**Kick-off: left myoelectric hand for below-elbow wearers**

Prosthetic clinics want an adult left hand, with its socket, that changes between grips under muscle signals. They fit it to the wearer and repair it themselves. We plan 400 a year in this side and size. It is a premium product: function and reliability come before cost, but the clinics will compare prices.

**Use**
- Tripod pinch, power grip round a bottle, pointing and key grip.
- The fingers close from open to fist within 1.2 s.
- Power grip of 50 N. One fingertip lifts 0.5 kg, the thumb 0.6 kg.
- The hooked fingers carry a 30 kg bag (300 N) and the thumb's pad takes 70 N, both without drawing current.
- Knocks on an open hand happen daily and must not break it.
- The other hand turns the wrist all the way round. It stays where it is put against 1.5 N m.
- The hand comes off the socket without tools, but never under the bag.
- 12 hours' use on one charge, from 7.4 V. It charges from 5 V USB-C and cannot be driven while charging.

**Limits**
- Wrist face to middle fingertip: at most 205 mm. Breadth without the thumb: at most 90 mm.
- Hand under 570 g; hand, socket and battery under 950 g.
- Worn without a glove, in sweat and light rain. The socket lies on bare skin and must be washable.

**Must fit**
- A round wrist face of 50 mm.
- Two electrodes of 27 x 18 x 9.5 mm, 6 to 8.4 V.
- Each wearer's scanned limb. The reference limb ends 110 mm short of the wrist face.

Clinics must reach leads, electrodes and battery with ordinary screwdrivers.

We have a general medical-device workshop: machining, sheet work, casting, plastics and rubber moulding, printing, coating and assembly, with the usual suppliers of motors, bearings, springs, gears and circuit boards.

# The design

**What the bag, the fingertip and the thumb ask**

The bag sets the strength. Each finger takes 75 N, up to 34 mm from its knuckle: 75 x 0.034 = 2.55 N m.

The fingertip sets the motor. With the middle joint coupled to the knuckle, a point 8 mm short of the longest tip moves up to 135 mm per radian of knuckle. So 0.5 kg asks 4.9 x 0.135 = 0.66 N m, and the return spring about 0.06 more.

The thumb's pad lies 68 mm from its joint: 70 x 0.068 = 4.8 N m.

**Where six drives fit**

The four grips need the index to move alone and the thumb to move in two directions.

| Question | Chosen | Rejected, and why |
|---|---|---|
| Motors | one per finger, two for the thumb | One for three fingers: its worm would take 3 x 425 = 1,275 N, above its 980 N bearing |
| Place of finger drives | in the palm | In the finger: a drive is 58 mm long, a link 34 or 40 mm |
| Holding | self-locking worm | Motor current: the bag must hang without any |
| Middle joint | crossed link | A seventh to tenth motor: no room in a 14 mm finger |
| Wrist lock | sliding ring in a groove | Bayonet: it opens by turning, as the wearer does to set the wrist |

The fingers stand 20 mm apart, which takes 12 mm motors side by side. The drive that swings the thumb across the palm lies crosswise at the heel. The drive that bends the thumb lies inside it.

**A worm that is also the brake**

All six drives have the same steel worm: module 0.6, 7 mm pitch diameter, single start. Its lead angle is atan(0.6/7) = 4.9°, so it holds while friction stays above about 0.08.

The fingers have an 80:1 gearhead and a 20-tooth wheel, the thumb 64:1 and 25 teeth. Both give 1,600:1, and 20,000 rpm becomes 75°/s. Peak torque is 2.55 mN m x 80 x 0.73 x 20 x 0.39 = 1.16 N m, with the worm's 39% efficiency an estimate.

In the hook grip the wheel's 6 mm pitch radius turns 2.55 N m into 425 N of thrust. On the thumb, 4.8 N m at 7.5 mm gives 640 N. A caged six-ball thrust bearing of this size is rated 590 N and would be overloaded there, so I take a full complement of ten balls, rated 980 N. The worm's tang slides in the motor's slotted shaft and keeps this thrust out of the gearhead.

**One drive, two finger joints, and a way out for knocks**

A 1.5 mm steel link runs from the drive housing to a pin in the fingertip, 6.2 mm ahead of the middle joint and 4.9 mm to the palm side. As the knuckle turns 75°, the middle joint turns about 90°.

The bronze wheel only pushes the finger shut. A flat-wire spring opens the finger after it. The drive pin has 72° of free travel in the wheel, so a knock on the back of an open finger folds it. With the finger open, a push from the palm side lands the pin in a cradle of the housing, not on the teeth.

The thumb is pushed from both sides, so its wheels drive both ways. That costs it this protection.

**From knuckles to wrist**

One aluminium chassis carries the finger drives, the thumb's bracket and the circuit board. The bag pulls on average 31 mm out from the knuckles. At the 5 mm rear plate, 24.7 mm wide without its holes, that makes 300 x 35.5 / (24.7 x 5²/6) = 103 MPa. I estimate twice that at the edges; 7075-T6 yields at about 500.

With the thumb swung out in front of the palm, its bracket gets 70 N at a lever of 85 mm, or 6.0 N m. Its 4 mm roof, 16.3 mm wide, sees 6,000 / (16.3 x 4²/6) = 138 MPa.

**A wrist that turns but does not let go**

A 32 mm spigot runs in an acetal bush. A sprung steel ring, 2 mm thick, sits 1.9 mm deep in the spigot's groove and passes the pull to a shoulder in the socket's end ring. Pressed 2.2 mm, it frees the hand. Its button lies sunk in the socket wall.

A wave spring presses two toothed rings together with 80 N, giving 24 stops of 15°. The spring is closed within its own cartridge and loads neither lock nor hand.

**Socket, current and leads**

The inner socket hangs on the limb by wings above the elbow. The 1,200 mAh battery fills the space between limb and wrist. A four-band coaxial plug carries supply, ground and both muscle signals through the turning wrist. Six motors held to 0.73 A draw 4.4 A; the plug carries 5 A. The thumb's lead crosses both its joints in a slack loop inside a five-fold rubber boot.

**What 400 a year allows**

| Pieces | Material | Process and what it asks |
|---|---|---|
| Chassis, bracket, swivel, housings, finger links | aluminium 7075-T6 | milled; chassis and housings anodised, links polished; cutter radii in pockets |
| Worms; joint pins | stainless 420 | turned, hardened, ground |
| Worm wheels | bronze CuAl10 | turned, hobbed to a throat |
| Coupling links | spring steel 301 | laser cut, reamed |
| Fingertip cores, thumb core and cover | PA6-GF30 | moulded with draft; cross holes made in a jig |
| Finger and thumb pads, fingertip covers | NBR | pressed |
| Boot | neoprene | pressed over a core, stripped off |
| Hand shells; knuckle caps | PC-ABS; ABS | moulded with draft |
| Both sockets, boot frame | PA12 | powder printed; the sockets differ for every wearer |
| Wrist collar, detent wheel | aluminium 7075-T6 | turned, milled, hard anodised |
| Lock ring | stainless 303 | milled in one with its button |
| Wrist bush, detent ring, detent hub | acetal | turned; the detent ring also milled |

Motors, thrust bearings, electrodes, battery, wave spring and coaxial connector are bought.

**Building and opening it**

Each finger is built complete on its drive and screwed to the chassis with two M2 screws. Then come wrist collar, thumb and board, and last the covers. The boot is bonded only to its own frame, so both covers come off without it. Every drive lead unplugs from the board. Four screws free the inner socket and its electrodes, and the battery, once unplugged, draws out toward the elbow. Another four free the wrist ring, which opens the way to the power board and the battery's plug.

**Check against the brief**

- Size: met. About 180 of 205 mm long with the hand open, about 80 of 90 mm broad.
- Mass: about 510 g and 860 g, both estimated; to be weighed.
- Grips: met, each finger having its own drive and the thumb two, of 90° and 55°.
- Closing time: 75° in 1.0 s at 7.4 V, unloaded. A low battery and the return spring slow it; to be tested.
- Power grip: 60 to 70 N estimated; to be tested.
- Fingertip 0.5 kg: met on peak torque, 0.72 of 1.16 N m. It passes the continuous 0.65 N m during the lift; the worm then holds.
- Thumb 0.6 kg: met. The longest lever, to the opposition axis, is about 70 mm: 0.41 of 0.65 N m continuous.
- 30 kg bag: bearings and chassis have margin. Wheel teeth, the worm's hold under shaking and the socket's grip on the limb are to be tested. On two fingers only, thrust reaches 850 of 980 N.
- Thumb 70 N: to be tested. The nylon core is at an estimated half of its strength. One wheel tooth alone would bend with about 250 MPa, near the yield of CuAl10, so the sharing between teeth must be worked out first.
- Knocks: missed for the thumb. The fingers fold, to be tested. The thumb has no release, and about 108 N on its pad reaches the bearing's rating. Both its axes need a sprung clutch between wheel and swivel, which slips above the 70 N load but short of that rating; its size has to be worked out, and it may thicken the thumb's root. The housings' open stops must move back too, or they hold an open thumb rigid against a push on its pad.
- Wrist: it turns without a stop; met. Its hold, 80 N x 13.6 mm on 45° teeth, is 1.1 N m without friction and about 2 with it; to be tested. If it holds less than 1.5 when wet or greased, the wave spring must be stronger.
- Release without tools: met. Lock under the bag: about 7 MPa on its contact faces if they share the pull evenly. The bag pulls off centre and tips the hand, so the uneven load on the lock has to be calculated, then tested.
- 12 hours: electronics take 57 mA x 12 h = 684 mAh, leaving 516 mAh. Opening and closing all six drives at 0.4 A takes 1.3 mAh, so about 390 grips; to be tested.
- Charging lockout and USB-C: met. The 5 V port feeds the charger, and the hand's supply is locked off meanwhile.
- Wrist face and electrodes: met, at 50 mm and 27 x 18 x 9.5 mm, fed with 7 V.
- Limb: the sockets follow each scan. The reference one's room ends 111 mm from the wrist face, 1 mm short of the limb's end, and must be made that much deeper.
- Sweat and rain: the boot and a wrist seal protect those joints. The finger joints are open and need cleaning and grease; to be tested. Rain can also enter at the knuckles, release window and charging port: the boards need a coating, which isn't specified yet.
- Skin contact and washing: smoothed and sealed; both to be tested.
- Screwdriver service: met. The hand's covers have cross-recessed screws, and so has the socket, with eight M3 pan heads. They stand about 0.75 mm prouder than button heads, which would need a 2 mm hexagon key. Resetting the end play of a finger's worm means breaking off a bonded knuckle cap.
- Cost: not costed; due before release.

One more point is open: motors and electrodes share a ground band at the wrist, so the muscle signals need filtering. Only the electrodes' supply has a filter so far; the signals' own is still to be designed.

I have yet to put the thumb's clutches and stops and the deeper inner socket into the model that follows, and I won't release it until it has them.

design.py (build123d, millimetres) builds the pieces and their assembly, and ends with product, the parts list, where each made piece names the folder of its shop programs. Part 1 of 4:

FILE: design.py
"""Myoelectric left hand with six worm drives, on its below-elbow socket."""
import math
from bisect import bisect
from functools import cache
from itertools import accumulate
from typing import NamedTuple

from build123d import *


# Hand frame: origin on the wrist face, X to the fingertips, Y to the thumb, Z out of the palm.
WRIST_HEIGHT = 53.8
HAND = Plane((0, 0, WRIST_HEIGHT), x_dir=(-1, 0, 0), z_dir=(0, 1, 0)).location


class Finger(NamedTuple):
    name: str
    knuckle: tuple
    fan: float
    link: str
    tip: str


FINGERS = [Finger("index", (89, 30, 1), 2, "Short", "Long"), Finger("middle", (93, 10, -1), 1, "Long", "Long"),
           Finger("ring", (91, -10, -1), 0, "Long", "Ring"), Finger("little", (85, -30, 2), -1, "Short", "Little")]
LINK_LENGTH = {"Long": 40, "Short": 34}
TIP_LENGTH = {"Long": 52, "Ring": 42, "Little": 35}
KNUCKLE_OPEN, MIDDLE_OPEN = 10, 9  # each joint's angle with the hand open
KNUCKLE_RANGE, SWING_RANGE, THUMB_RANGE = 75, 90, 55
SWING_AT = (21, 15, 14)  # the drive of the thumb's opposition, whose pin lies along X
SWIVEL_LENGTH = 23  # from there to the flexion drive
THUMB_OPEN = 50

# Worm drive, with the same worm at all six axes: origin on a finger's joint, x along the worm, y along the pin
MODULE, TEETH, THUMB_TEETH, PRESSURE_ANGLE = 0.6, 20, 25, 25
THUMB_RISE = MODULE * (THUMB_TEETH - TEETH) / 2  # the thumb's long lever takes larger wheels, whose pins lie so much further from the worm
SHIFT, THICKENING, BACKLASH = 0.25, 0.1, 0.06  # the bronze teeth are shifted out (modules) and thickened (mm); that and the backlash come off the steel thread
WHEEL_BRONZE = "bronze CuAl10"
WORM_PITCH_D = 7
WORM_D, WORM_ROOT_D, LEAD = WORM_PITCH_D + 2 * (1 - SHIFT) * MODULE, WORM_PITCH_D - 2.5 * MODULE, math.pi * MODULE
LEAD_ANGLE = math.degrees(math.atan(MODULE / WORM_PITCH_D))  # under 5 degrees: the grip holds without current
WORM_Z, THROAT_R = -(WORM_PITCH_D + MODULE * TEETH) / 2, WORM_PITCH_D / 2 - MODULE
WORM_REAR, WORM_FRONT, JOURNALS = -4.2, 4.5, (9.8, 3.4)
THRUST_BEARING, THRUST_WASHER, THRUST_BAND = (3, 8, 3.5), 0.95, (0.25, 3.2)  # bore, outside, height; the band's wall and height
THRUST_BALLS = (10, 1.6)  # a full complement: static rating 980 N, where the six of a caged F3-8M give 590
SHIM, SHIM_D = 0.5, 6
TANG, TANG_LENGTH = 1.5, 2.3
SECTOR_D, SECTOR_WIDTH, THROAT_DEPTH, FOLD_RANGE = 13.9, 5, 0.4, 72  # a knocked finger folds so far ahead of its sector
DRIVE_PIN_D, DRIVE_PIN_R, DRIVE_PIN_ANGLE, NOTCH_PLAY = 3, 4.8, 25, 0.04
DRIVE_PIN_SEAT = DRIVE_PIN_D + 0.02  # a slip fit, held and sealed by retaining compound: no hoop stress in the thin cheeks
HOUSING_WIDTH, HOUSING_REAR, HOUSING_FRONT, HOUSING_ROUND = 11, -14.8, 8.5, 5
HOUSING_BACK = WORM_Z - HOUSING_WIDTH / 2
FOOT_END, FOOT_TOP, FOOT_FACE, FOOT_SCREWS, THUMB_FOOT_SCREWS = -20.5, -2.3, 2, (-10.5, -17), (-11.5, -17)
THUMB_FOOT_END, THUMB_FOOT_FACE, THUMB_FOOT_TAP = -26, 1, (4, 5.2)  # this long, low foot bears the thumb's core beyond the cuff's groove, and leaves room for the bracket's roof
THUMB_HEEL_R = 4.5  # behind its screws it narrows, so that the core keeps its wall in that groove
LUG_R, ANCHOR, THUMB_SHELF = 2.2, (8.9, -1.3), 3
WINDOW, WINDOW_FLOOR, ROD_SLOT, CHAMBER_D = (14.8, 5.5, 1.3), -6.3, 1.8, 8.5
CAP_THREAD, NOSE_THREAD, NOSE_TAP = (9, 0.5), (8, 0.5), 3.4  # the tap goes 1.8 pitches past the motor's nose
END_CAP_HEAD, END_CAP_RELIEF, END_CAP_SLOT = (7, 2.5), (3.5, 0.8), (1, 1.2)
MOTOR_D, NOSE_LENGTH, SHAFT_D = 12, 2.5, 5
GEARHEAD_LENGTH, CAN_LENGTH, ENCODER_LENGTH = 14, 15, 3.5
MOTOR_LENGTH = GEARHEAD_LENGTH + CAN_LENGTH + ENCODER_LENGTH
PIN_D, PIN_PLAY, PIN_HEAD, PIN_TAP = 3, 0.03, (5, 0.7), (4, 5.5)
BUSH_D, BUSH_LENGTH, PRESS = 4, 2.9, 0.03
BUSH_BORE = PIN_D + 0.02  # closes to the pin's nominal size as it is pressed into metal
DOWEL_D, DOWEL_PLAY = 2, 0.1  # the coupling links' pins
COILED_PIN = (2.04, 1.2, 10)  # ISO 8750: outside where it is free, bore, length
CORNER_R, LEAD_IN = 1.6, 0.3  # left by a 3 mm cutter; chamfer at bores and shaft ends
M2_CLEAR, M2_WELL, M2_SEAT, M2_TAP = 2.2, 4.4, 1.5, (4.2, 5.5)  # hole, counterbore, metal under the head, depths of thread and drill
M3_CLEAR, M3_WELL, M3_HEAD, M3_SINK, M3_TAP = 3.4, 6, 3, 6.8, (6, 7.5)

# Finger
LINK_WIDTH, FORK_WIDTH, EAR_R, MIDDLE_EAR_R = 14, 11.2, 4.3, 4
LINK_NOSE, LINK_SLOPE, LINK_SHOULDER, LINK_CREST = (-2.5, -6.5), 5, 10, 16  # the link's back rises from the middle joint to its crest
LINK_ROUND, CHANNEL_ROUND, LINK_ROOF = 5, 4, 1.2
HUB_POCKET = (3.5, 2.3)  # room for the fingertip's hub: behind the nose, and under the back
LUG_POCKET = (13, 2.8)  # the fork keeps its full width round the housing's lug: so far from the knuckle, and under the back
HUB_R, CORE_GAP, CORE_GAP_END, CORE_SLOT, TIP_BUSH = 3.6, 7.2, 3.8, 2, (5.4, 3.4)
CRANK, CRANK_R = (6.2, 4.9), 2.3  # the coupling link's pin in the fingertip
BLADE_ROOT, BLADE_WAIST, BLADE_SHORT, BLADE_TIP, BLADE_THICK = 11, 16, 10, 6, (4.4, 3)
SWIVEL_WEB = (9.4, 13.2)
DRAFT, BOND = 1, 0.05  # degrees on moulded walls; a glue line
ROD_THICK, ROD_WIDTH, ROD_EYE_R = 1.5, 2, 2
SPRING_WIRE, SPRING_R, SPRING_TURNS, SPRING_PITCH, SPRING_LEGS, SPRING_Y = (0.8, 0.5), 3.2, 12, 0.52, (8, 5), -3.2  # flat wire, wound on edge
SPRING_PRELOAD, SPRING_SLEEVE = 72, (5.2, 3.9, 6.9)  # degrees; outside, bore and length of its arbor
TIP_WIDTH, TIP_DEPTH, LAST_PHALANX, TIP_DROP = 14, 12.5, 21, 6
TIP_NOTCHES = [(7.5, 2), (11.5, 3.5)]  # start and width
NOTCH_CORNER = (4, -1.5)
PRONG_END, PRONG_ROOT, PRONG_SIDES = -3, -1.2, (2, 4.6)  # two prongs reach into the link's nose
NAIL, NAIL_SETBACK, NAIL_SUNK = (11.5, 10.5), 7.6, 0.3
PAD_START, PAD_SHORT, PAD_FACE, PAD_FLOOR, PAD_SLIT = 6.5, 12, 6, 3, (8, 2.2)
CAP_D, CAP_HEIGHT, CAP_GAP = 11, 5.4, 0.7

# Covers. Rows: x, y0, y1, z0, z1, fullness (palm side, back), widest line
HAND_ROWS = [(2, -24.5, 24.5, -24.5, 24.5, (2, 2), 0), (11, -34, 29, -25, 24, (2.3, 2.2), 0), (24, -40, 35, -26, 24, (2.5, 2.5), 0),
             (40, -40.5, 38.5, -26, 20, (2.5, 2.7), 0), (58, -40, 39.5, -24, 16, (3.4, 2.9), 0), (74, -39.5, 39.5, -21, 12.5, (3.9, 3.1), 0),
             (88, -39, 39, -17.5, 10, (4.5, 3.2), 0), (104, -38.5, 38.5, -12, 4, (4.5, 3.2), 0)]
SHELL_WALL, PALM_WALL = 1.5, 1.8
RIDGE_R, RIDGE_END, WEB_BACK, ARCH_HEIGHT = 7.6, 9.5, 4, 6  # a ridge over each drive; the webs between end behind the knuckles
SCALLOP_WIDTH, SCALLOP_LENGTH, SCALLOP_FLOOR, SCALLOP_DEPTH = 18, 14, 8.5, 12
NOTCH_WIDTH, NOTCH_BACK = 15.4, 14  # in the palm, under each finger
BUTTON_X, BUTTON_SIZE, BUTTON_FLANGE, BUTTON_BORDER, BUTTON_DASH, LINE_DEPTH = 18, (26, 13), 1.2, 1.5, (1, 12), 0.3
PALM_RIBS, RIB_BOW, RIB_WIDTH, RIB_HEIGHT = (52.5, 56.7, 60.9), 5, 2.6, 0.7
WEB_PANEL = [(45, 3.5), (51.5, 0), (54, 8), (50.5, 32)]
HEEL_PANEL, HEEL_RIB = [(31.5, -37), (46, -37), (50, -6), (36.5, -9.5)], [(44, -35), (46, -22), (49, -8)]
PALM_SEAM, SEAM_WIDTH, NOTCH_RIM = [(66, -38), (73.5, 3), (68.5, 38)], 0.6, 1.6
BACK_SCREWS, HEEL_SCREW, EDGE_SCREW, PALM_SCREWS = [(6.5, -10), (6.5, 10)], (6.5, -7), (38, -32), [(68, -20), (68, 20)]
PALM_SCREW_SEAT, PILLAR_D, PILOT_D, PILOT_DEPTH = 11.5, 4.6, 1.8, 17
FRAME_SCREWS, FRAME_FOOT, FRAME_LIP = [(17, -5.5), (25, -5.5)], (4.6, 1.2), (2, 1.2)  # the boot's frame: width and thickness of its feet, and of its lip under the covers
# Boot. Its root on the hand's skin, round from the web over the palm: x, and the angle from Y toward the palm
BOOT_ROOT = [(38.5, 28), (40, 40), (40, 55), (37, 71), (30.5, 81), (22.5, 83), (15, 80), (10.5, 70), (8, 57), (7, 44),
             (7, 33), (7.5, 23), (9, 15), (12, 9.5), (16, 7), (20.5, 6.5), (25.5, 6.5), (30, 8.5), (34, 12.5), (36.5, 19)]
# The inside of its folds half way up and at the top: middle, half axis along the hand, half axis across it, fullness
BOOT_RINGS, CONE_BULGE = [((19.3, 32.5, 17.3), (16.3, 4.3, 0.8), (0, -10, 12), 2.3), ((18.5, 43.5, 19), (16.2, 1.4, 0.5), (0, -6.5, 11.8), 2.4)], 0.04
FOLDS, FOLD_DEPTH, FOLD_BIAS, FOLD_DEEPEST = 5, 3.5, 1.8, 285  # deepest between back and web, where opposition draws them out
CREST_R, CREASE_R, BOOT_WALL, BOOT_FLANGE = 0.36, 0.11, 0.8, 1  # the radii are shares of the folds' pitch
APRON, APRON_GAP = [(-8, -1.5), (41, -3.5), (46.5, 16), (43.5, 32), (42, 55), (-8, 55)], 0.15  # its flange from the palm, and the seam round that
CUFF, CUFF_GROOVE, CUFF_RIDGE, CUFF_STRETCH = (19, 21.5), 0.6, (1.2, 0.6), 0.45  # along the thumb; its lip is stretched into a groove behind a ridge
CUFF_NECK = (CUFF[0] - 0.3, CUFF_RIDGE[1] + BOOT_WALL + 0.2)
# Thumb: x from the flexion axis to the tip, z toward the fingers
THUMB_ROWS = [(7.5, -10, 10, -18, 5, (3.2, 2.5), -10), (13, -10, 10, -19, 5, (3, 2.5), -10), (19, -10, 10, -19.5, 4.2, (2.7, 2.4), -10), (34, -9.5, 9.5, -19.5, 1, (2.4, 2.4), -10),
              (48, -9.5, 9.5, -19, 1, (2.4, 2.4), -9.5), (57, -9.5, 9.5, -17.5, 6, (2.3, 2.6), -8), (64, -9, 9, -12.5, 8.5, (2.3, 2.8), -5),
              (71, -8, 8, -7.5, 8.5, (2.3, 2.8), -2), (77, -5.5, 5.5, -3, 5.5, (2.2, 2.5), 0), (80.5, -2, 2, -0.5, 2, (2, 2), 0.5)]
THUMB_SEAM = [(0, -10.4), (42, -10.4), (57, -8.2), (71, -2.4), (84, 1.2)]
THUMB_PAD = [(47, 4), (55.5, -6), (63, -4), (71, -0.6), (84, 3)]
THUMB_WALL, THUMB_SEAM_R = 1.5, 5
THUMB_CORE_WALL = 3  # the core carries the grip, and closes round the housing's heel
THUMB_SCREW, THUMB_LUG = (10, 7.8), (13.3, 5.8, 1.5)  # the cover's two screws under the boot; end, inner face and thickness of their lugs
THUMB_DOWEL, DOWEL_LUG = ((58, 0, -10.6), 20, 6), (4, 4, -13)  # the pin that holds its tip: middle, slope, length; length, width and foot of the core's lug
SLEEVE_X, SLEEVE_LENGTH, SLEEVE_WALL, LEAD_D, LEAD_AT = 21, 5, 0.3, 2.2, (4.6, -5.5)  # holds the thumb's lead on its motor
# Socket, made to the wearer's limb. Where two fullnesses stand, the first is that of the square shoulder between palm side and little finger.
SOCKET_ROWS = [(-245, -54, 35, -80, 0.5, 2.1), (-212, -53.5, 34.5, -72.5, 5.5, 2.1), (-180, -53, 34, -66, 11, (3, 2.1)), (-120, -48, 32, -52, 20, (3.8, 2)), (-75, -45, 30.5, -41, 27, (4.6, 2)),
               (-53, -44.5, 29, -35.5, 27, (4.4, 2)), (-34, -32.5, 26.5, -31, 25.5, (2.2, 2)), (-18, -27.5, 25.5, -27, 25.2, 2), (-2, -25, 25, -25, 25, 2)]
SOCKET_TRIM = [(-166, 50), (-178, 34), (-192, 18), (-210, 12), (-230, 9), (-241, -8), (-238, -34), (-222, -58)]
# The inner socket's wings close in from 66 to 55 mm above the elbow's condyles, and so hang on the limb.
LINER_ROWS = [(-262, -46, 32, -75, -12, 2.1), (-245, -46, 32, -70.5, -9.5, 2.1), (-231, -47.5, 32, -70.5, -4.3, 2.1), (-210, -51, 32, -69.5, 2.5, 2.1), (-180, -49, 30, -60, 5, 2.1),
              (-150, -42, 25, -48, 6, 2.1), (-108, -32, 18, -35, 8, 2)]
LINER_TRIM = [(-171, 48), (-182, 32), (-195, 20.5), (-214, 18), (-239, 14.5), (-255, -4), (-256, -26), (-246, -35), (-237, -43), (-224, -56)]
BRIM_R, BRIM_PROUD, BRIM_BLEND, TRIM_R = 2.2, 0.15, 6.5, 0.8  # the inner socket's rolled brim: its round, how far that stands into the bore, and its run into the wall; the outer socket's edge
SEAT_RIBS, SEAT_RIB_THICK, LINER_INSERT = (-172, -126), 3, (4, 4, 4.8)  # the ribs in which its end is seated; the inserts' size, length and blind hole
SOCKET_WALL, LINER_WALL, LINER_SPOT_FACE, PRINT_PLAY = 2, 3, 0.15, 0.25
SOCKET_FRONT, SOCKET_SEAT, RING_SCREW_X, RING_SCREW_ANGLES = SOCKET_ROWS[-1][0], -12, -8, (12, 102, 192, 282)  # angles from the back toward the thumb
PORT_X, PORT_ANGLE, PORT_SIZE, PORT_R = -11, 45, (11, 5.5), (19.5, 26)  # the wrist's release button lies opposite
USB_MOUTH, USB_TONGUE = (8.34, 2.56, 6.2), (6.69, 0.7, 4.45)  # width, height and length in a USB Type-C receptacle (IEC 62680-1-3)
POWER_SIGHT, POWER_ANGLE = (-76, -5, -7), 135  # the power button lies that way from the socket's middle
LINER_SCREW_SIGHTS, ELECTRODE_SIGHT = [(-231, 1, -35), (-228, -39, -35)], (-150, -8, -21)
BEZEL_RIM, BEZEL_BODY, BEZEL_MOUTH, BEZEL_ROOM, BEZEL_SCREW = (27, 15), (41, 19), (24, 12.4), (26, 14.4), 16.5
BEZEL_TOP, BEZEL_SEAT, BEZEL_STEP, BEZEL_FOOT, SPOT_FACE, KEY_TOP = 0.2, -3.5, -4.5, -10, 0.6, -0.2
POWER_BOARD, POWER_SWITCH_HEIGHT = (46, 32, 1.2), 7
BATTERY, BATTERY_OFFSET, BATTERY_GAP, POCKET_WALL = (50, 34, 14), 12, 1, 1.5
ELECTRODE, MOUNT_WALL, MOUNT_HEIGHT, ELECTRODE_SUNK = (27, 18, 9.5), 1.2, 6, 4.5
ELECTRODE_SOCKET = (4.2, 3, 7.6)  # width, height and level of its JST SH socket

# Wrist
RING_D, RING_FACE, RING_BODY_D, RING_END, RING_CUP_D, RING_STEP = 50, -0.2, 46, -27, 38, -11
RING_LAND, RING_NOTCH, RING_SLOT, NOTCH_R = (32.4, -9), (17.8, 13, -6.2), 13.8, 2.1  # bore and start of the shoulder; floor, width and end of the notches for port and release; the slot that leads to them
COLLAR_D, COLLAR_RIM, COLLAR_CUP, COLLAR_FLOOR, COLLAR_END, COLLAR_FLAT = 48.5, 1.9, (32, 43), 4, 9.5, 17.5
SPIGOT_D, SPIGOT_BORE, SPIGOT_END, SPIGOT_GROOVE, SPIGOT_NOSE, SPIGOT_PLAY = 32, 26, -17, 28, 2.2, 0.06
SPIGOT_SLOTS, DOG_WIDTH, DOG_HEIGHT, DOG_PLAY = 3, 5, 2, (0.1, 0.3)  # slots across its end take the detent wheel's two dogs; play at their flanks and at their ends
WRIST_SEAL, SEAL_GROOVE = (29, 1.5), (29.6, -5.4, -3.4)  # an O-ring's bore and cord; its groove's diameter, from and to
WRIST_BUSH_D, WRIST_BUSH_FLANGE, WRIST_BUSH_PRESS = 34, (42, 1.2), 0.09
WRIST_BUSH_BORE = SPIGOT_D + 0.12  # acetal closes by the whole press, and swells when warm
LOCK_THICK, LOCK_BORE, LOCK_TRAVEL, LOCK_PLAY = 2, 32.6, 2.2, 0.2  # it catches 1.9 deep, and lets go with 0.3 to spare
LOCK_OVERTRAVEL = 0.3  # the groove goes so far past the lock ring; the machined sizes between them stray 0.15 at worst
RELEASE_SIZE, RELEASE_GAP, RELEASE_DISH = (12.6, 6.4), 0.5, (24, 27, 2)  # the button, its gap in the socket's window, and the window's mouth: from and to which radius it widens by how much
RELEASE_SPRING, RELEASE_SPRING_AT = (3.4, 0.4, 6, 7.8), (2.3, -9.2)  # outside, wire, fitted and free length; to each side, and along the forearm
DETENT_TEETH, DETENT_DEPTH, DETENT_R, DETENT_KEY_R, DETENT_PLAY = 24, 0.6, (12, 15.2), 19.2, 0.3
WHEEL_RIM, WHEEL_BACK, WHEEL_CROWN = 35.4, -18.9, (26, 29.6, -20.4)  # the detent wheel: its rim's bore, its back, and bore, outside and tips of its crown of teeth
DETENT_HUB, HUB_PLAY, HUB_SCREWS, HUB_PILOT = (21, 11.4, -14.6), 0.15, (8.1, (90, 210, 330)), 8.5  # journal, bore and face of its flange; radius and angles; depth
WAVE_SPRING = (24, 30, 4)  # bore, outside, fitted height
WRIST_SCREWS = [(y, z) for y in (-8, 8) for z in (-4, 4)]
COAX_THREAD, COAX_D, COAX_PIN = (8, 0.75), 11, (6, 14)
JACK_MOUTH, JACK_PLAY = -2.5, 0.6
COAX_BANDS, WIPER_D, WIPER_PRESS = (-4.5, -7.5, -10.5, -13.5), 0.5, 0.1  # a pair of the jack's spring wires wipes each band of the plug
JACK_PLATE, JACK_SCREW_R, JACK_SCREW_ANGLES = (45.5, 2), 21, (0, 90, 180, 270)

# Chassis, thumb bracket and main board
CHASSIS_HALF, NECK_HALF, TROUGH, CROSS_WALL_END, BAR_START = 7, 13, (14, 28), 36, 62
REAR_PLATE, FRONT_PLATE, CHASSIS_EDGE = (-CHASSIS_HALF, -2), (0, 5), 34
CHASSIS_EAR, WIRE_SLOT, TIE_HOLE = (42, -26), (7, 2.5), (38.5, 10.5, 3)
CHASSIS_WINDOWS, SEAT_PLAY = [(49, -12, 14, 12), (49, 5, 14, 12)], 0.1
BRACKET_X, BRACKET_Y, BRACKET_ROOF, BRACKET_LIP, BRACKET_SCREWS = (14, 36), (-8, 8.3), 4, 1, [(32, -3.7), (32, 4)]
BRACKET_TOP = SWING_AT[2] + THUMB_FOOT_FACE + BRACKET_ROOF
BOARD_Z, BOARD_THICK, BOARD_X, BOARD_HALF, BOARD_TAPER = -17, 1, (13, 63), 23, (8, 7)
BOARD_POSTS = [(17, -11), (17, 11), (58, -19), (58, 19)]
SWITCH_X, SWITCH_HEIGHT, KEY_GAP = BUTTON_X, 1.5, 0.25
MOTOR_PLUGS, WRIST_PLUG = [(46, 1), (36, 1), (36, -1), (46, -1), (26, -1), (26, 1)], (34, -1.25)  # x and which edge of the board; x and y
WRIST_NETS, BATTERY_NETS = ["VBAT", "VBAT", "GND", "GND", "EMG1", "EMG2"], ["CELL", "CELL", "GND", "GND", "NTC"]


def motor_nets(n):
    return [f"MA{n}", f"MB{n}", "+3V3", "GND", f"ENCA{n}", f"ENCB{n}"]


# ---------------------------------------------------------------- sculpted bodies
def cross_section(x, y0, y1, z0, z1, n, mid, slope, side):
    """The outline across X at x: y0 to y1 wide at height mid, z0 to z1 high. n: 2 an ellipse, 3 full, 6 nearly square; (above, below) if they differ. Both halves lean in from mid by slope, the draft."""
    y, half, edges = (y0 + y1) / 2, (y1 - y0) / 2, []
    for high, power in zip((z1 - mid, z0 - mid), n if isinstance(n, tuple) else (n, n)):
        if abs(high) < 1e-6:
            edges.append(Edge.make_line((x, y1, mid), (x, y0, mid)))
            continue
        lean = min(slope * abs(high), 0.6 * half)
        turns = [k * math.pi / 400 for k in range(401)]
        rise = [abs(math.sin(t)) ** (2 / power) if 0 < k < 400 else 0 for k, t in enumerate(turns)]
        fine = [Vector(x, y + (half - lean * r) * math.copysign(abs(math.cos(t)) ** (2 / power), math.cos(t)), mid + high * r) for t, r in zip(turns, rise)]
        run = [0, *accumulate((b - a).length for a, b in zip(fine, fine[1:]))]
        spots = [(bisect(run, s := run[-1] * k / 12) - 1, s) for k in range(1, 12)]
        points = [fine[0], *(fine[i] + (fine[i + 1] - fine[i]) * ((s - run[i]) / (run[i + 1] - run[i])) for i, s in spots), fine[-1]]
        ways = [Vector(0, -lean, way * high).normalized() * (run[-1] / 12) for way in (1, -1)]
        edges.append(Edge.make_spline(points, ways, parameters=list(range(13)), scale=False))
    return Wire([edges[side < 0], Edge.make_line((x, y0, mid), (x, y1, mid))] if side else edges)


def rounded(s, depth, how):
    """Rows that close the end s over depth: a "dome", a barrel about "y" or "z" (which narrows at its tip, for draft), or "flat" with an edge of that radius."""
    x, y0, y1, z0, z1, n, mid = s
    y, out = (y0 + y1) / 2, []
    for f in (0.12, 0.2, 0.3, 0.4, 0.5, 0.6, 0.7, 0.8, 0.87, 0.93, 0.97, 0.99, 1):
        fy, fz = {"dome": (f, f), "y": (1, f), "z": (f, 1 - (1 - f) ** 4 * 1.3), "flat": (1, 1)}[how]
        edge = abs(depth) * (1 - f) * (how == "flat")
        out.append((x + depth * (1 - math.sqrt(1 - f * f)), y + (y0 - y) * fy + edge, y + (y1 - y) * fy - edge, mid + (z0 - mid) * fz + edge, mid + (z1 - mid) * fz - edge, n, mid))
    return out


def even(rows, count=20):
    """Rows at even steps, on curves that pass through the given ones and never overshoot them: a loft through uneven sections bulges."""
    flat = [(*r[:5], *(r[5] if isinstance(r[5], tuple) else (r[5], r[5])), r[6]) for r in rows]
    steps = [math.hypot(b[0] - a[0], max(abs(v - u) for u, v in zip(a[1:5], b[1:5]))) for a, b in zip(flat, flat[1:])]
    rates = [[(v - u) / h for u, v in zip(a, b)] for a, b, h in zip(flat, flat[1:], steps)]
    slopes = [rates[0], *([2 * p * q / (p + q) if p * q > 0 else 0 for p, q in zip(a, b)] for a, b in zip(rates, rates[1:])), rates[-1]]
    out = []
    for i in range(count):
        s, k = i * sum(steps) / (count - 1), 0
        while k < len(steps) - 1 and s > steps[k]:
            s, k = s - steps[k], k + 1
        t, h = s / steps[k], steps[k]
        r = [(1 + 2 * t) * (1 - t) ** 2 * a + t * (1 - t) ** 2 * h * p + t * t * (3 - 2 * t) * b + t * t * (t - 1) * h * q for a, b, p, q in zip(flat[k], flat[k + 1], slopes[k], slopes[k + 1])]
        out.append((*r[:5], (r[5], r[6]), r[7]))
    return out


def laid(rows, wall, start, end, past, count=20):
    rows = [(*r[:5], r[5] if len(r) > 5 else 2.5, r[6] if len(r) > 6 else (r[3] + r[4]) / 2) for r in rows]
    if wall:
        slope = lambda k, i: (rows[min(k + 1, len(rows) - 1)][i] - rows[max(k - 1, 0)][i]) / (rows[min(k + 1, len(rows) - 1)][0] - rows[max(k - 1, 0)][0])
        rows = [(r[0], *(r[i] + wall * math.hypot(1, slope(k, i)) * (1 if i % 2 else -1) for i in range(1, 5)), *r[5:]) for k, r in enumerate(rows)]
    for way, how in ((1, start), (-1, end)):
        first, rest = (rows[0], rows[1:]) if way > 0 else (rows[-1], rows[-2::-1])
        first = (first[0] + way * (wall if how else -past * bool(wall)), *first[1:])
        rows = ((rounded(first, way * max(how[0] - wall, 1), how[1]) if how else [first]) + rest)[::way]
    return even(rows, count)


def body(rows, wall=0.0, start=None, end=None, side=0, past=1.0, draft=1.5, at=Plane.XY):
    """A smooth solid along X through rows (x, y0, y1, z0, z1, n, mid); n and mid may be left off; mid = z0 (a flat bottom) is for solid bodies with square or dome ends only.
    start, end: (depth, "dome", "y", "z" or "flat") closes that end inside the first or last x, round or with an edge radius, and the next row lies further in than depth; None cuts it square and leaves it open.
    With wall: the room inside, which runs past an open end. side: 1 or -1 gives only what lies above or below mid; a room then reaches 1 past it, so that a half shell is the one less the other. at: where X, Y and Z lie."""
    rows = [(*r[:6], r[6] - side * bool(wall)) for r in laid(rows, wall, start, end, past)]
    near = [(rows[max(k - 1, 0)], rows[min(k + 1, len(rows) - 1)]) for k in range(len(rows))]
    steep = [min(math.hypot(1, max(abs(b[1] - a[1]), abs(b[2] - a[2])) / (b[0] - a[0])), 4) for a, b in near]
    return Solid.make_loft([at * cross_section(*r, math.tan(math.radians(draft)) * s, side) for r, s in zip(rows, steep)])


def soft_max(a, b, blend):
    """The greater of two heights, with the crease between them rounded."""
    return max(a, b) + max(blend - abs(a - b), 0) ** 2 / (4 * blend)


def spaced(line, count):
    """Points at even steps along a polyline, without its last."""
    run = [0, *accumulate((b - a).length for a, b in zip(line, line[1:]))]
    spots = [(bisect(run, s := run[-1] * k / count) - 1, s) for k in range(count)]
    return [line[i] + (line[i + 1] - line[i]) * ((s - run[i]) / (run[i + 1] - run[i])) for i, s in spots]


WEBS = [(min(a.knuckle[0], b.knuckle[0]) - WEB_BACK + 2, (a.knuckle[1] + b.knuckle[1]) / 2) for a, b in zip(FINGERS, FINGERS[1:])]


def back_height(row, y, wall):
    """The back of the hand: a dome, three scallops sunk into it, and a round ridge over each drive."""
    x, y0, y1, z0, _, (_, n), _ = row
    across = min(abs(2 * y - y0 - y1) / (y1 - y0), 1)
    flank = 20 * (1 - across) * (y1 - y0) / 2  # three degrees of draft at the rim
    high = -z0 * (1 - across ** n) ** (1 / n)
    for web_x, web_y in WEBS:
        out = math.hypot((y - web_y) / (SCALLOP_WIDTH / 2 + wall), min(x - web_x, 0) / (SCALLOP_LENGTH + wall))
        high = -soft_max(-high, wall - SCALLOP_FLOOR - SCALLOP_DEPTH * out ** 2, 2.5)
    for finger in FINGERS:
        knuckle_x, knuckle_y, knuckle_z = finger.knuckle
        r, off = RIDGE_R - wall, abs(y - knuckle_y)
        crown = math.sqrt(r * r - min(off, 0.98 * r) ** 2) - 5 * max(off - 0.98 * r, 0)
        high = soft_max(high, crown - knuckle_z - WORM_Z - max(knuckle_x - 30 - x, 0) ** 2 / 40, 1.5)
    return min(high, flank)


@cache
def back_body(wall=0.0):
    """The back half of the hand, or with a wall the room in it."""
    wires, skirt = [], 1 + wall
    for row in even(laid(HAND_ROWS, wall, None, None, 1), 52):
        x, y0, y1 = row[:3]
        stops = sorted([y0, y1, *(f.knuckle[1] * (y1 - y0) / 78 if x < 20 else f.knuckle[1] for f in FINGERS)])
        points = []
        for a, b, count in zip(stops, stops[1:], (7, 14, 14, 14, 7)):
            ys = [a + (b - a) * (1 - math.cos(k * math.pi / 80)) / 2 for k in range(81)]
            points += spaced([Vector(x, y, -back_height(row, y, wall)) for y in ys], count)
        points = [Vector(x, y0 - skirt / 20, skirt), *points[1:], Vector(x, y1 + skirt / 20, skirt)]
        wires.append(Wire([Edge.make_spline(points, parameters=list(range(len(points)))), Edge.make_line(points[-1], points[0])]))
    return Solid.make_loft(wires)


@cache
def palm_body(wall=0.0, past=1.0):
    return body(HAND_ROWS, wall, side=1, past=past)


TURNS = [(math.cos(k * math.pi / 10), math.sin(k * math.pi / 10)) for k in range(20)]


def oval_points(middle, long, cross, full, corner=None):
    """Points round a section on two half axes; corner is the fullness of its second quarter, if that differs."""
    powers = [corner if corner and c < 0 < s else full for c, s in TURNS]
    return [middle + (long * c + cross * s) / (abs(c) ** n + abs(s) ** n) ** (1 / n) for (c, s), n in zip(TURNS, powers)]


def hoop(points):
    tangent = (points[1] - points[-1]) / 2
    halves = [(points[:11], [tangent, -tangent]), ([*points[10:], points[0]], [-tangent, tangent])]
    return Wire([Edge.make_spline(list(half), ways, parameters=list(range(11)), scale=False) for half, ways in halves])


@cache
def boot_root():
    return [on_skin(palm_body(), (x, 0, 0), (0, *polar(1, angle))) for x, angle in BOOT_ROOT]


@cache
def boot_ring(j):
    return oval_points(*map(Vector, BOOT_RINGS[j][:3]), BOOT_RINGS[j][3])


def boot_sleeve(k, t):
    """The smooth sleeve on which the folds stand, at turn k, from the root (0) to the top fold (1)."""
    root, middle, top = (ring[k % len(TURNS)] for ring in (boot_root(), boot_ring(0), boot_ring(1)))
    return root.offset(0.7).origin * (1 - t) * (1 - 2 * t) + middle * 4 * t * (1 - t) + top * t * (2 * t - 1)


def boot_meridian(k, wall):
    """The line along the bellows at turn k: a collar through the skin, then straight flanks between round crests and creases, five points to each round."""
    steps, skin = 2 * FOLDS - 1, boot_root()[k]
    depth = FOLD_DEPTH + FOLD_BIAS * math.cos(math.radians(360 * k / len(TURNS) - FOLD_DEEPEST))
    rounds = []
    for j in range(steps + 1):
        t = j / steps
        sideways = (boot_sleeve(k + 1, t) - boot_sleeve(k - 1, t)).normalized()
        out = (boot_sleeve(k, t + 1 / steps) - boot_sleeve(k, t - 1 / steps)).cross(sideways)  # as long as the pitch
        r = max(CREST_R * out.length, BOOT_WALL + 0.25) if j % 2 else -CREASE_R * out.length * (j > 0)
        rounds.append((boot_sleeve(k, t) + out.normalized() * (depth * (j % 2) - r), r, sideways))
    neck = cuff_points(*CUFF_NECK)
    bulge = (neck[k] - rounds[-1][0]).cross(sideways) * CONE_BULGE
    rounds.append((neck[k] + bulge * 4, 0, None))

    def flank(j, sideways):
        """Its heading and its normal, seen along the fold."""
        (a, r, _), (b, s, _) = rounds[j:j + 2]
        across = (b - a).cross(sideways)
        normal = across.normalized().rotate(Axis((0, 0, 0), sideways), math.degrees(math.asin((r - s) / across.length)))
        return sideways.cross(normal), normal

    collar, first = skin.z_dir.cross(rounds[0][2]).normalized(), flank(0, rounds[0][2])[1]
    points = [skin.offset(-4).origin - collar * wall, rounds[0][0] - (collar + first) * wall / (1 + collar.dot(first))]
    for j, (centre, r, sideways) in enumerate(rounds[1:-1]):
        (before, a), (after, b) = flank(j, sideways), flank(j + 1, sideways)
        apex = (a + b + (before - after) * math.copysign(1, r)).normalized()
        points += [centre + way.normalized() * (r - wall) for way in (a, a + apex, apex, apex + b, b)]
    end = neck[k] - (neck[k] - bulge * 4 - centre - b * r).cross(neck[(k + 1) % len(TURNS)] - neck[k - 1]).normalized() * wall
    return [*points, (points[-1] + end) / 2 + bulge, end]


@cache
def cuff_points(x, grow):
    """Round the thumb, so far off its skin."""
    skin = [on_skin(thumb_body(), (x, 0, WORM_Z + 2), (0, s, 1.2 * c)) for c, s in TURNS]
    return [(THUMB * Pos(at.origin + Vector(0, at.z_dir.Y, at.z_dir.Z) * grow)).position for at in skin]


def cuff_hoop(x, grow):
    return hoop(cuff_points(x, grow))


@cache
def boot_body(wall=0.0):
    """The bellows with its cuff; with a wall, the room in it, which runs past the cuff."""
    hoops = [hoop(points) for points in zip(*(boot_meridian(k, wall) for k in range(len(TURNS))))]
    lip = -CUFF_GROOVE - CUFF_STRETCH if wall else 0.4
    bands = [hoops[:2], *(band for k in range(1, len(hoops) - 3, 5) for band in (hoops[k:k + 2], hoops[k + 1:k + 6])), hoops[-3:]]
    cuff = [hoops[-1], *(cuff_hoop(CUFF[0] + BOND, grow) for grow in (CUFF_RIDGE[1] + BOND, lip) if wall), cuff_hoop(CUFF[1] - BOND + wall / 2, lip)]
    faces = [face for band in (*bands, *zip(cuff, cuff[1:])) for face in Shell.make_loft(band).faces()]
    return Solid(Shell([Face.make_surface(hoops[0]), *faces, Face(cuff[-1])]))


@cache
def thumb_body(wall=0.0):
    return body(THUMB_ROWS[:-2] if wall else THUMB_ROWS, wall)


@cache
def tip_body(size):
    """A fingertip: straight from the middle joint, then a fixed bend in place of the last joint."""
    length, w, h = TIP_LENGTH[size], TIP_WIDTH / 2, TIP_DEPTH / 2
    bend = length - LAST_PHALANX
    rise = bend / 24
    spine = [(PRONG_END, 0, 0.96), (8, -rise / 3, 1), (bend, -rise, 1), (bend + 8, 0.3 * TIP_DROP - rise, 0.98)]
    dome = [(length - 7 * (1 - math.sqrt(1 - f * f)), TIP_DROP * (1 - 0.36 * (1 - math.sqrt(1 - f * f))) - rise, 0.95 * f) for f in (1, 0.9, 0.7, 0.45, 0.15)]
    return body([(x, -w * f, w * f, z - h * f, z + h * f, 2.5 if x < bend else 2.3, z) for x, z, f in spine + dome], draft=0)


# ---------------------------------------------------------------- plain features and places
CUT, KEEP = Mode.SUBTRACT, Mode.INTERSECT
TAPER = math.tan(math.radians(DRAFT))


def polar(r, angle):
    return r * math.cos(math.radians(angle)), r * math.sin(math.radians(angle))


def slab(x, y, z):
    """A block between two values on each axis; one number stands for plus and minus."""
    (x0, x1), (y0, y1), (z0, z1) = (sorted(v) if isinstance(v, tuple) else (-v, v) for v in (x, y, z))
    return Solid.make_box(x1 - x0, y1 - y0, z1 - z0, Plane((x0, y0, z0)))


def turned(steps, at=(0, 0, 0), along=(0, 0, 1)):
    """A solid of revolution through (diameter, distance) pairs."""
    plane = Plane(at, z_dir=along)
    points = [(0, steps[0][1]), *steps, (0, steps[-1][1])]
    points = [p for p, before in zip(points, [None, *points]) if p != before]
    return Solid.revolve(Face(Wire.make_polygon([plane.from_local_coords((d / 2, 0, z)) for d, z in points])), 360, Axis(at, along))


def rod(d, start, end, at=(0, 0, 0), along=(0, 0, 1)):
    return turned([(d, start), (d, end)], at, along)


def cross_bore(d, width, at, along=(0, 1, 0)):
    """A reamed hole through a piece of that width, with a lead-in at both mouths."""
    return turned([(d + 2 * LEAD_IN, -width / 2), (d, LEAD_IN - width / 2), (d, width / 2 - LEAD_IN), (d + 2 * LEAD_IN, width / 2)], at, along)


def tapped(d, pitch, depths, at, along):
    """A blind thread and the drilled hole under it."""
    return turned([(d, 0), (d, depths[0]), (d - pitch, depths[0]), (d - pitch, depths[1]), (0, depths[1] + 0.18 * (d - pitch))], at, along)


def belt(circles):
    """The face inside a belt round circles (x, y, r), listed counter-clockwise; r = 0 is a corner."""
    spans = []
    for (x, y, r), (u, v, s) in zip(circles, circles[1:] + circles[:1]):
        out = Vector(*polar(1, math.degrees(math.atan2(v - y, u - x) - math.acos((r - s) / math.hypot(u - x, v - y)))))
        spans.append((Vector(x, y) + out * r, Vector(u, v) + out * s))
    edges = [Edge.make_line(*span) for span in spans]
    edges += [Edge.make_tangent_arc(b, b - a, c) for (a, b), (c, _) in zip(spans, spans[1:] + spans[:1]) if (c - b).length > 1e-6]
    return Face(Wire(edges))


def prism(points, start, end, radius=0, plane=Plane.XY):
    """A polygon with rounded corners, drawn out between two heights over a plane."""
    with BuildPart() as part:
        with BuildSketch(plane.offset(start)) as outline:
            Polygon(*points, align=None)
            if radius:
                fillet(outline.vertices(), radius)
        extrude(amount=end - start, dir=plane.z_dir)
    return part.part


def oval(size, start, end, radius=None, plane=Plane.XY):
    """An ellipse, or with a radius a rounded rectangle, drawn out between two heights."""
    with BuildPart() as part:
        with BuildSketch(plane.offset(start)):
            if radius:
                RectangleRounded(size[0], size[1], radius)
            else:
                Ellipse(size[0] / 2, size[1] / 2)
        extrude(amount=end - start)
    return part.part


def grown(size, by):
    return size[0] + 2 * by, size[1] + 2 * by


def flex(angle):
    return Rot(0, -angle, 0)


def around(angle):
    """The way out from the wrist's axis, at that angle from the back of the hand toward the thumb."""
    return Vector(0, math.sin(math.radians(angle)), -math.cos(math.radians(angle)))


def on_skin(solid, inside, way):
    """The tangent plane where a line from inside leaves a body."""
    point, normal = max(solid.find_intersection_points(Axis(inside, way)), key=lambda hit: hit[0].dot(Vector(way)))
    return Plane(point, x_dir=Vector(1, 0, 0) - normal * normal.X, z_dir=normal)


def facing(at, way):
    return Plane(at, z_dir=way).location


@cache
def socket_body(wall=0.0):
    return Solid.make_loft([hoop(oval_points(Vector(x, (y0 + y1) / 2, mid), Vector(0, (y1 - y0) / 2, 0), Vector(0, 0, z1 - mid), full, corner))
                            for x, y0, y1, _, z1, (corner, full), mid in laid(SOCKET_ROWS, wall, None, None, 1, 36)])


@cache
def liner_body(wall=0.0):
    return body(LINER_ROWS, wall, end=(20, "dome"), draft=0)


@cache
def socket_places():
    """Planes of the power button, the battery, the charging port, both electrodes and the four screws of the inner socket."""
    away = -around(POWER_ANGLE)
    return dict(power=on_skin(socket_body(), POWER_SIGHT, -away), battery=Plane(Vector(POWER_SIGHT) + away * BATTERY_OFFSET, (1, 0, 0), away),
                port=Plane((PORT_X, 0, 0), around(PORT_ANGLE + 90), around(PORT_ANGLE)),
                electrodes=[on_skin(liner_body(), ELECTRODE_SIGHT, (0, 0, s)).offset(-ELECTRODE_SUNK) for s in (1, -1)],
                screws=[on_skin(socket_body(), sight, (0, 0, s)).offset(-LINER_SPOT_FACE) for sight in LINER_SCREW_SIGHTS for s in (1, -1)])


ON_WORM = Pos(0, 0, WORM_Z) * Rot(0, 90, 0)  # z along the worm
ON_PIN = Plane.XZ.location  # z along the joint pin
ON_WRIST = Plane.YZ.location  # z along the forearm
ON_RELEASE = Rot(0, 0, PORT_ANGLE + 90)  # on the wrist, x toward the release button
KNUCKLES = [Pos(*f.knuckle) * Rot(0, 0, f.fan) for f in FINGERS]
SWING = Pos(*SWING_AT) * Rot(0, 0, 90)
SWIVEL = SWING * flex(KNUCKLE_OPEN)
THUMB_DRIVE = SWIVEL * Plane((SWIVEL_LENGTH, 0, 0), x_dir=polar(1, 90 + THUMB_OPEN), z_dir=polar(1, 180 + THUMB_OPEN)).location
THUMB = THUMB_DRIVE * Rot(0, 0, 180)
BOOT_MOULD = Pos(21, 30, 18) * Rot(50, 15, 0)  # x along the folds, y out through the root


def crank_pin(size):
    """Where the coupling link meets the fingertip, in the drive's frame."""
    return (flex(KNUCKLE_OPEN) * Pos(LINK_LENGTH[size], 0, 0) * flex(MIDDLE_OPEN) * Pos(CRANK[0], 0, CRANK[1])).position


def rod_span(size):
    return crank_pin(size) - Vector(ANCHOR[0], 0, ANCHOR[1])


def link_back(size):
    """The plane of a link's back, from its nose; z points into the link."""
    return Plane(Pos(LINK_LENGTH[size] + LINK_NOSE[0], 0, LINK_NOSE[1]) * flex(LINK_SLOPE))


# ---------------------------------------------------------------- worm drive
REAR_SEAT, FRONT_SEAT = WORM_REAR - THRUST_BEARING[2], WORM_FRONT + SHIM  # the faces that take the worm's thrust
REAR_WALL, NOSE_THREAD_END, CHAMBER_START, EYE_R = REAR_SEAT - BUSH_LENGTH, HOUSING_REAR + NOSE_TAP, REAR_SEAT + 2, DRIVE_PIN_R - CORNER_R
CAP_THREAD_START = FRONT_SEAT - 1
BUSH_START = SECTOR_WIDTH / 2 + 0.1


def pin_rise(teeth):
    return MODULE * (teeth - TEETH) / 2


def foot_size(teeth):
    """The end and the face of a housing's foot, and the depths of its blind thread."""
    return (THUMB_FOOT_END, THUMB_FOOT_FACE, THUMB_FOOT_TAP) if pin_rise(teeth) else (FOOT_END, FOOT_FACE, M2_TAP)


def foot_plan(teeth, play=0.0):
    """A housing from above, round its heel and on past its front."""
    half = HOUSING_WIDTH / 2
    shoulder = (THUMB_FOOT_SCREWS[1], half)
    heel = [shoulder, (THUMB_FOOT_END + THUMB_HEEL_R, THUMB_HEEL_R), shoulder] if pin_rise(teeth) else [(FOOT_END + half, half)]
    return belt([(x, 0, r + play) for x, r in [(20, half), *heel]])


def housing_side(teeth):
    """A drive housing from the side: worm barrel, foot, eye of the joint pin, a cradle as the drive pin's open stop, and on a finger the lug of the coupling link."""
    rise, (end, face, _) = pin_rise(teeth), foot_size(teeth)
    shelf, eye_r, pin_r = THUMB_SHELF if rise else ANCHOR[1] + LUG_R, EYE_R + rise, DRIVE_PIN_R + rise
    toward = DRIVE_PIN_ANGLE + math.degrees((CORNER_R - DRIVE_PIN_D / 2) / pin_r)
    (x, z, _), neck = (Vector(0, rise) + Vector(*polar(r, toward)) for r in (pin_r, eye_r))
    lip = (x + math.sqrt(CORNER_R ** 2 - (z - shelf) ** 2), shelf)
    corners = [(-math.sqrt(eye_r ** 2 - (face - rise) ** 2), face), (HOUSING_REAR, FOOT_TOP),
               (HOUSING_FRONT, shelf if rise else ANCHOR[1] - math.sqrt(LUG_R ** 2 - (ANCHOR[0] - HOUSING_FRONT) ** 2))]
    with BuildSketch() as side:
        with BuildLine():
            Polyline(corners[0], (end, face), (end, FOOT_TOP), corners[1], (HOUSING_REAR, HOUSING_BACK), (HOUSING_FRONT, HOUSING_BACK), corners[2])
            if rise:
                Line(corners[2], lip)
            else:
                ThreePointArc(corners[2], (ANCHOR[0] + LUG_R, ANCHOR[1]), (ANCHOR[0], shelf))
                Line((ANCHOR[0], shelf), lip)
            ThreePointArc(lip, (x, z - CORNER_R), neck)
            ThreePointArc(neck, (0, rise + eye_r), corners[0])
        make_face()
        fillet([v for v in side.vertices() if any(math.dist((v.X, v.Y), p) < 1e-4 for p in corners)], CORNER_R)
    return side.sketch


def sector_window(teeth):
    rise = pin_rise(teeth)
    with BuildSketch() as window:
        with Locations((-rise / 2, 0)):
            RectangleRounded(WINDOW[0] + rise, *WINDOW[1:])
    return window.sketch


def foot_screws(teeth):
    return THUMB_FOOT_SCREWS if pin_rise(teeth) else FOOT_SCREWS


def front_slot(teeth):
    """Its width: a finger's coupling link or the thumb's larger wheel passes through."""
    return WINDOW[1] if pin_rise(teeth) else ROD_SLOT


def make_housing(teeth):
    worm_axis, rise, screws = dict(at=(0, 0, WORM_Z), along=(1, 0, 0)), pin_rise(teeth), foot_screws(teeth)
    _, face, depths = foot_size(teeth)
    with BuildPart() as part:
        with BuildSketch(Plane.XZ):
            add(housing_side(teeth))
        extrude(amount=HOUSING_WIDTH / 2, both=True)
        with BuildSketch(Plane.YZ):
            with Locations((0, HOUSING_BACK + 20)):
                RectangleRounded(HOUSING_WIDTH, 40, HOUSING_ROUND)
        extrude(amount=30, both=True, mode=KEEP)
        with BuildSketch():
            add(foot_plan(teeth))
        extrude(amount=30, both=True, mode=KEEP)
        with BuildSketch(Plane.XY.offset(WINDOW_FLOOR)):
            add(sector_window(teeth))
        extrude(amount=20, mode=CUT)
        add(slab((0, 20), front_slot(teeth) / 2, (ANCHOR[1] - LUG_R - 0.1, 5)), mode=CUT)
        # thread of the motor's nose, seats of the rear bush and the thrust bearing, worm chamber, thread of the end cap
        nose = NOSE_THREAD[0] - NOSE_THREAD[1]
        add(turned([(NOSE_THREAD[0], HOUSING_REAR), (NOSE_THREAD[0], NOSE_THREAD_END), (nose, NOSE_THREAD_END), (nose, REAR_WALL), (BUSH_D, REAR_WALL), (BUSH_D, REAR_SEAT),
                    (THRUST_BEARING[1], REAR_SEAT), (THRUST_BEARING[1], CHAMBER_START), (CHAMBER_D, CHAMBER_START),
                    (CHAMBER_D, CAP_THREAD_START), (CAP_THREAD[0], CAP_THREAD_START), (CAP_THREAD[0], HOUSING_FRONT + 3)], **worm_axis), mode=CUT)
        add(cross_bore(BUSH_D, HOUSING_WIDTH, (0, 0, rise)), mode=CUT)
        if not rise:
            add(cross_bore(DOWEL_D, HOUSING_WIDTH, (ANCHOR[0], 0, ANCHOR[1])), mode=CUT)
        add(tapped(2, 0.4, depths, (screws[0], 0, face), (0, 0, -1)), mode=CUT)
        add(rod(2, FOOT_TOP - 1, face, (screws[1], 0, 0)), mode=CUT)
    return part.part


def make_drive_housing():
    return make_housing(TEETH)


def make_thumb_housing():
    return make_housing(THUMB_TEETH)


def meshing_tooth(teeth):
    """How far along the worm the wheel's nearest tooth stands, with the hand open."""
    return math.radians((DRIVE_PIN_ANGLE + 90 + 180 / teeth) % (360 / teeth) - 180 / teeth) * MODULE * teeth / 2


def worm_groove():
    """Where the middle of the worm's groove crosses +x, so that it meshes, and the groove's width at its root."""
    flanks = (WORM_PITCH_D - 2 * SHIFT * MODULE - WORM_ROOT_D) * math.tan(math.radians(PRESSURE_ANGLE))
    return meshing_tooth(TEETH) - LEAD / 2, LEAD / 2 + THICKENING + BACKLASH - flanks

def worm_steps():
    rear, front, journal = WORM_REAR - JOURNALS[0], WORM_FRONT + JOURNALS[1], PIN_D - PIN_PLAY
    return [(journal - 2 * LEAD_IN, rear), (journal, rear + LEAD_IN), (journal, WORM_REAR), (WORM_D, WORM_REAR), (WORM_D, WORM_FRONT),
            (journal, WORM_FRONT), (journal, front - LEAD_IN), (journal - 2 * LEAD_IN, front)]


def make_worm():
    """Single start, right hand, polished, run in synthetic PTFE grease. The tang slides in the motor's slot, so no thrust reaches the gearhead."""
    middle, root = worm_groove()
    inner, outer = WORM_ROOT_D / 2, WORM_D / 2 + 0.1
    mouth = root + 2 * (outer - inner) * math.tan(math.radians(PRESSURE_ANGLE))
    groove = Face(Wire.make_polygon([(inner, 0, -root / 2), (outer, 0, -mouth / 2), (outer, 0, mouth / 2), (inner, 0, root / 2)]))
    one_turn = Solid.sweep(groove, Wire([Edge.make_helix(LEAD, LEAD, WORM_PITCH_D / 2)]), is_frenet=True)
    with BuildPart() as part:
        add(turned(worm_steps()).rotate(Axis.Z, 90))
        for k in range(math.floor((WORM_REAR - middle) / LEAD) - 1, math.ceil((WORM_FRONT - middle) / LEAD) + 1):
            add(Pos(0, 0, middle + k * LEAD) * one_turn, mode=CUT)
        add([slab(5, (s * TANG / 2, s * 5), (-20, WORM_REAR - JOURNALS[0] + TANG_LENGTH)) for s in (-1, 1)], mode=CUT)
    return part.part


def tooth_gap(teeth, z, back=0.0):
    """The outline of a gap at height z, as a hob of the worm's size rolls through it; back: how far it stands short of full depth."""
    worm_r, hob_r, slope, advance = WORM_PITCH_D / 2, WORM_PITCH_D / 2 + (1.25 - SHIFT) * MODULE, math.tan(math.radians(PRESSURE_ANGLE)), LEAD / (2 * math.pi)

    def flank(side, depth, rolled=True):
        r = math.hypot(depth, z)
        along = side * (LEAD / 4 - THICKENING / 2 - (r + SHIFT * MODULE - worm_r) * slope) + advance * math.atan2(z, depth)
        contact = rolled * (depth - worm_r - back) / (side * slope * depth / r + advance * z / r ** 2)
        return Vector(back + pin_rise(teeth) - WORM_Z - depth, contact, z).rotate(Axis.Z, math.degrees(2 * (along - contact) / (MODULE * teeth)))

    root, mouth = math.sqrt(hob_r ** 2 - z ** 2), back - WORM_Z - SECTOR_D / 2
    left, right = ([flank(side, root, False), *(flank(side, depth) for depth in (root, (root + mouth) / 2, mouth))] for side in (-1, 1))
    return Wire([Edge.make_line(*left[:2]), Edge.make_three_point_arc(*left[1:]), Edge.make_line(left[3], right[3]),
                 Edge.make_three_point_arc(*right[:0:-1]), Edge.make_line(right[1], right[0]), Edge.make_line(right[0], left[0])])


def sector_notch(teeth, free):
    """The drive pin's room in a sector: its seat on +x, and free degrees of lost motion ahead of it."""
    r, pin_r = (DRIVE_PIN_D + NOTCH_PLAY) / 2, DRIVE_PIN_R + pin_rise(teeth)
    seat = [Vector(pin_r - r, 0), Vector(pin_r, -r), Vector(SECTOR_D, -r)]
    far = [Vector(p.X, -p.Y).rotate(Axis.Z, free) for p in seat]
    with BuildSketch() as notch:
        with BuildLine():
            RadiusArc(seat[1], seat[0], r)
            Polyline(*seat[1:], *far[:0:-1])
            RadiusArc(far[0], far[1], r)
            if free:
                RadiusArc(far[0], seat[0], pin_r - r)
        make_face()
    return notch.sketch


def sector_steps(teeth):
    d, half = SECTOR_D + 2 * pin_rise(teeth), SECTOR_WIDTH / 2
    return [(d - 2 * LEAD_IN, -half), (d, LEAD_IN - half), (d, half - LEAD_IN), (d - 2 * LEAD_IN, half)]


def make_worm_wheel(teeth, free):
    """Gashed across, then plunge hobbed to a throat, so that each tooth bears on the worm along a line of 3.4 mm."""
    heights = [(SECTOR_WIDTH / 2 + 0.05) * k / 3 for k in range(-3, 4)]
    twist = math.degrees(2 / (WORM_PITCH_D * teeth))
    gash = Solid.make_loft([Pos(0, 0, 1.1 * z) * Rot(0, 0, 1.1 * z * twist) * tooth_gap(teeth, 0, THROAT_DEPTH) for z in heights[::3]])
    gap = Solid.make_loft([tooth_gap(teeth, z) for z in heights]).fuse(gash)
    with BuildPart() as part:
        add(turned(sector_steps(teeth)))
        Torus(pin_rise(teeth) - WORM_Z, THROAT_R, mode=CUT)
        add([gap.rotate(Axis.Z, 360 * (k + 0.5) / teeth) for k in range(teeth)], mode=CUT)
        extrude(sector_notch(teeth, free), amount=SECTOR_WIDTH, both=True, mode=CUT)
        add(cross_bore(PIN_D, SECTOR_WIDTH, (0, 0, 0), (0, 0, 1)), mode=CUT)
    return part.part


def make_sector():
    """Pushes its finger shut; the return spring opens the finger after it, and lets it fold away under a knock."""
    return make_worm_wheel(TEETH, FOLD_RANGE)


def make_thumb_sector():
    """Drives both ways, since the thumb bears the fingers' push from either side; the drive pin's retaining compound fills the play in its slot too."""
    return make_worm_wheel(THUMB_TEETH, 0)


def ring_part(outside, inside=()):
    """A turned piece, from the steps of its outside and of its bore."""
    with BuildPart() as part:
        add(turned(outside))
        if inside:
            add(turned(inside), mode=CUT)
    return part.part


def end_cap_steps():
    seat, top = FRONT_SEAT + BUSH_LENGTH, HOUSING_FRONT + END_CAP_HEAD[1]
    return ([(CAP_THREAD[0] - 2 * LEAD_IN, FRONT_SEAT), (CAP_THREAD[0], FRONT_SEAT + LEAD_IN), (CAP_THREAD[0], HOUSING_FRONT), (END_CAP_HEAD[0], HOUSING_FRONT),
             (END_CAP_HEAD[0], top - LEAD_IN), (END_CAP_HEAD[0] - 2 * LEAD_IN, top)],
            [(BUSH_D, FRONT_SEAT), (BUSH_D, seat), (END_CAP_RELIEF[0], seat), (END_CAP_RELIEF[0], seat + END_CAP_RELIEF[1])])


def make_end_cap():
    """Carries the front bush; it is screwed in until the worm has 0.02 of end play, and locked with threadlocker."""
    top = HOUSING_FRONT + END_CAP_HEAD[1]
    with BuildPart() as part:
        add(ring_part(*end_cap_steps()))
        add(slab(5, END_CAP_SLOT[0] / 2, (top - END_CAP_SLOT[1], top)), mode=CUT)
    return part.part


def bush_steps(bore, length=BUSH_LENGTH, nose=0):
    """From the end that goes in first; nose: how far it stays under size."""
    lead = [(BUSH_D - 0.2, 0), (BUSH_D - 0.2, nose)] if nose else [(BUSH_D - 0.2, 0)]
    return [*lead, (BUSH_D + PRESS, nose + LEAD_IN), (BUSH_D + PRESS, length)], [(bore, 0), (bore, length)]


def make_joint_bush():
    return ring_part(*bush_steps(BUSH_BORE))


def make_tip_bush():
    """Knurled, so that it stays put as the nylon round it creeps; its plain nose carries the return spring's sleeve."""
    return ring_part(*bush_steps(PIN_D, *TIP_BUSH))


def joint_pin_steps():
    d = PIN_D - PIN_PLAY
    return [(d - 2 * LEAD_IN + 0.2, -LINK_WIDTH), (d, LEAD_IN - LINK_WIDTH), (d, 0), (PIN_HEAD[0], 0), (PIN_HEAD[0], PIN_HEAD[1] - LEAD_IN), (PIN_HEAD[0] - 2 * LEAD_IN, PIN_HEAD[1])]


def make_joint_pin():
    """Hardened and ground, like a pull dowel: the rated hook load bends it with 620 MPa, and it yields at 1350."""
    with BuildPart() as part:
        add(turned(joint_pin_steps()))
        add(tapped(2, 0.4, PIN_TAP, (0, 0, -LINK_WIDTH), (0, 0, 1)), mode=CUT)
    return part.part


def make_gearmotor():
    """Planetary head, coreless motor and encoder; the head bears on z = 0."""
    head = -GEARHEAD_LENGTH
    return ring_part([(MOTOR_D - 0.6, -MOTOR_LENGTH), (MOTOR_D - 0.6, head - CAN_LENGTH), (MOTOR_D - 0.2, head - CAN_LENGTH), (MOTOR_D - 0.2, head), (MOTOR_D, head),
                      (MOTOR_D, -LEAD_IN), (MOTOR_D - 2 * LEAD_IN, 0), (NOSE_THREAD[0], 0), (NOSE_THREAD[0], NOSE_LENGTH)],
                     [(SHAFT_D + 0.04, -3), (SHAFT_D + 0.04, NOSE_LENGTH)])


def make_motor_shaft():
    floor = WORM_REAR - JOURNALS[0] - 0.2 - HOUSING_REAR
    with BuildPart() as part:
        add(rod(SHAFT_D, -2.95, floor + TANG_LENGTH))
        add(slab(5, TANG / 2 + 0.02, (floor, 5)), mode=CUT)
    return part.part


def make_thrust_seat():
    """The thrust bearing's housing washer, with its balls and the band that keeps them in."""
    (bore, outside, height), (wall, band), (count, ball) = THRUST_BEARING, THRUST_BAND, THRUST_BALLS
    with BuildPart() as part:
        add(ring_part([(outside, 0), (outside, band)], [(bore + 0.2, 0), (bore + 0.2, THRUST_WASHER + 0.1), (outside - 2 * wall, THRUST_WASHER + 0.1), (outside - 2 * wall, band)]))
        with Locations((0, 0, height / 2)), PolarLocations((bore + outside) / 4, count):
            Sphere(ball / 2)
    return part.part


def make_thrust_race():
    bore, outside, height = THRUST_BEARING
    return ring_part(*([(d, height - THRUST_WASHER), (d, height)] for d in (outside - 2 * THRUST_BAND[0] - 0.1, bore)))


def make_shim():
    return ring_part([(SHIM_D, 0), (SHIM_D, SHIM)], [(PIN_D + 0.05, 0), (PIN_D + 0.05, SHIM)])
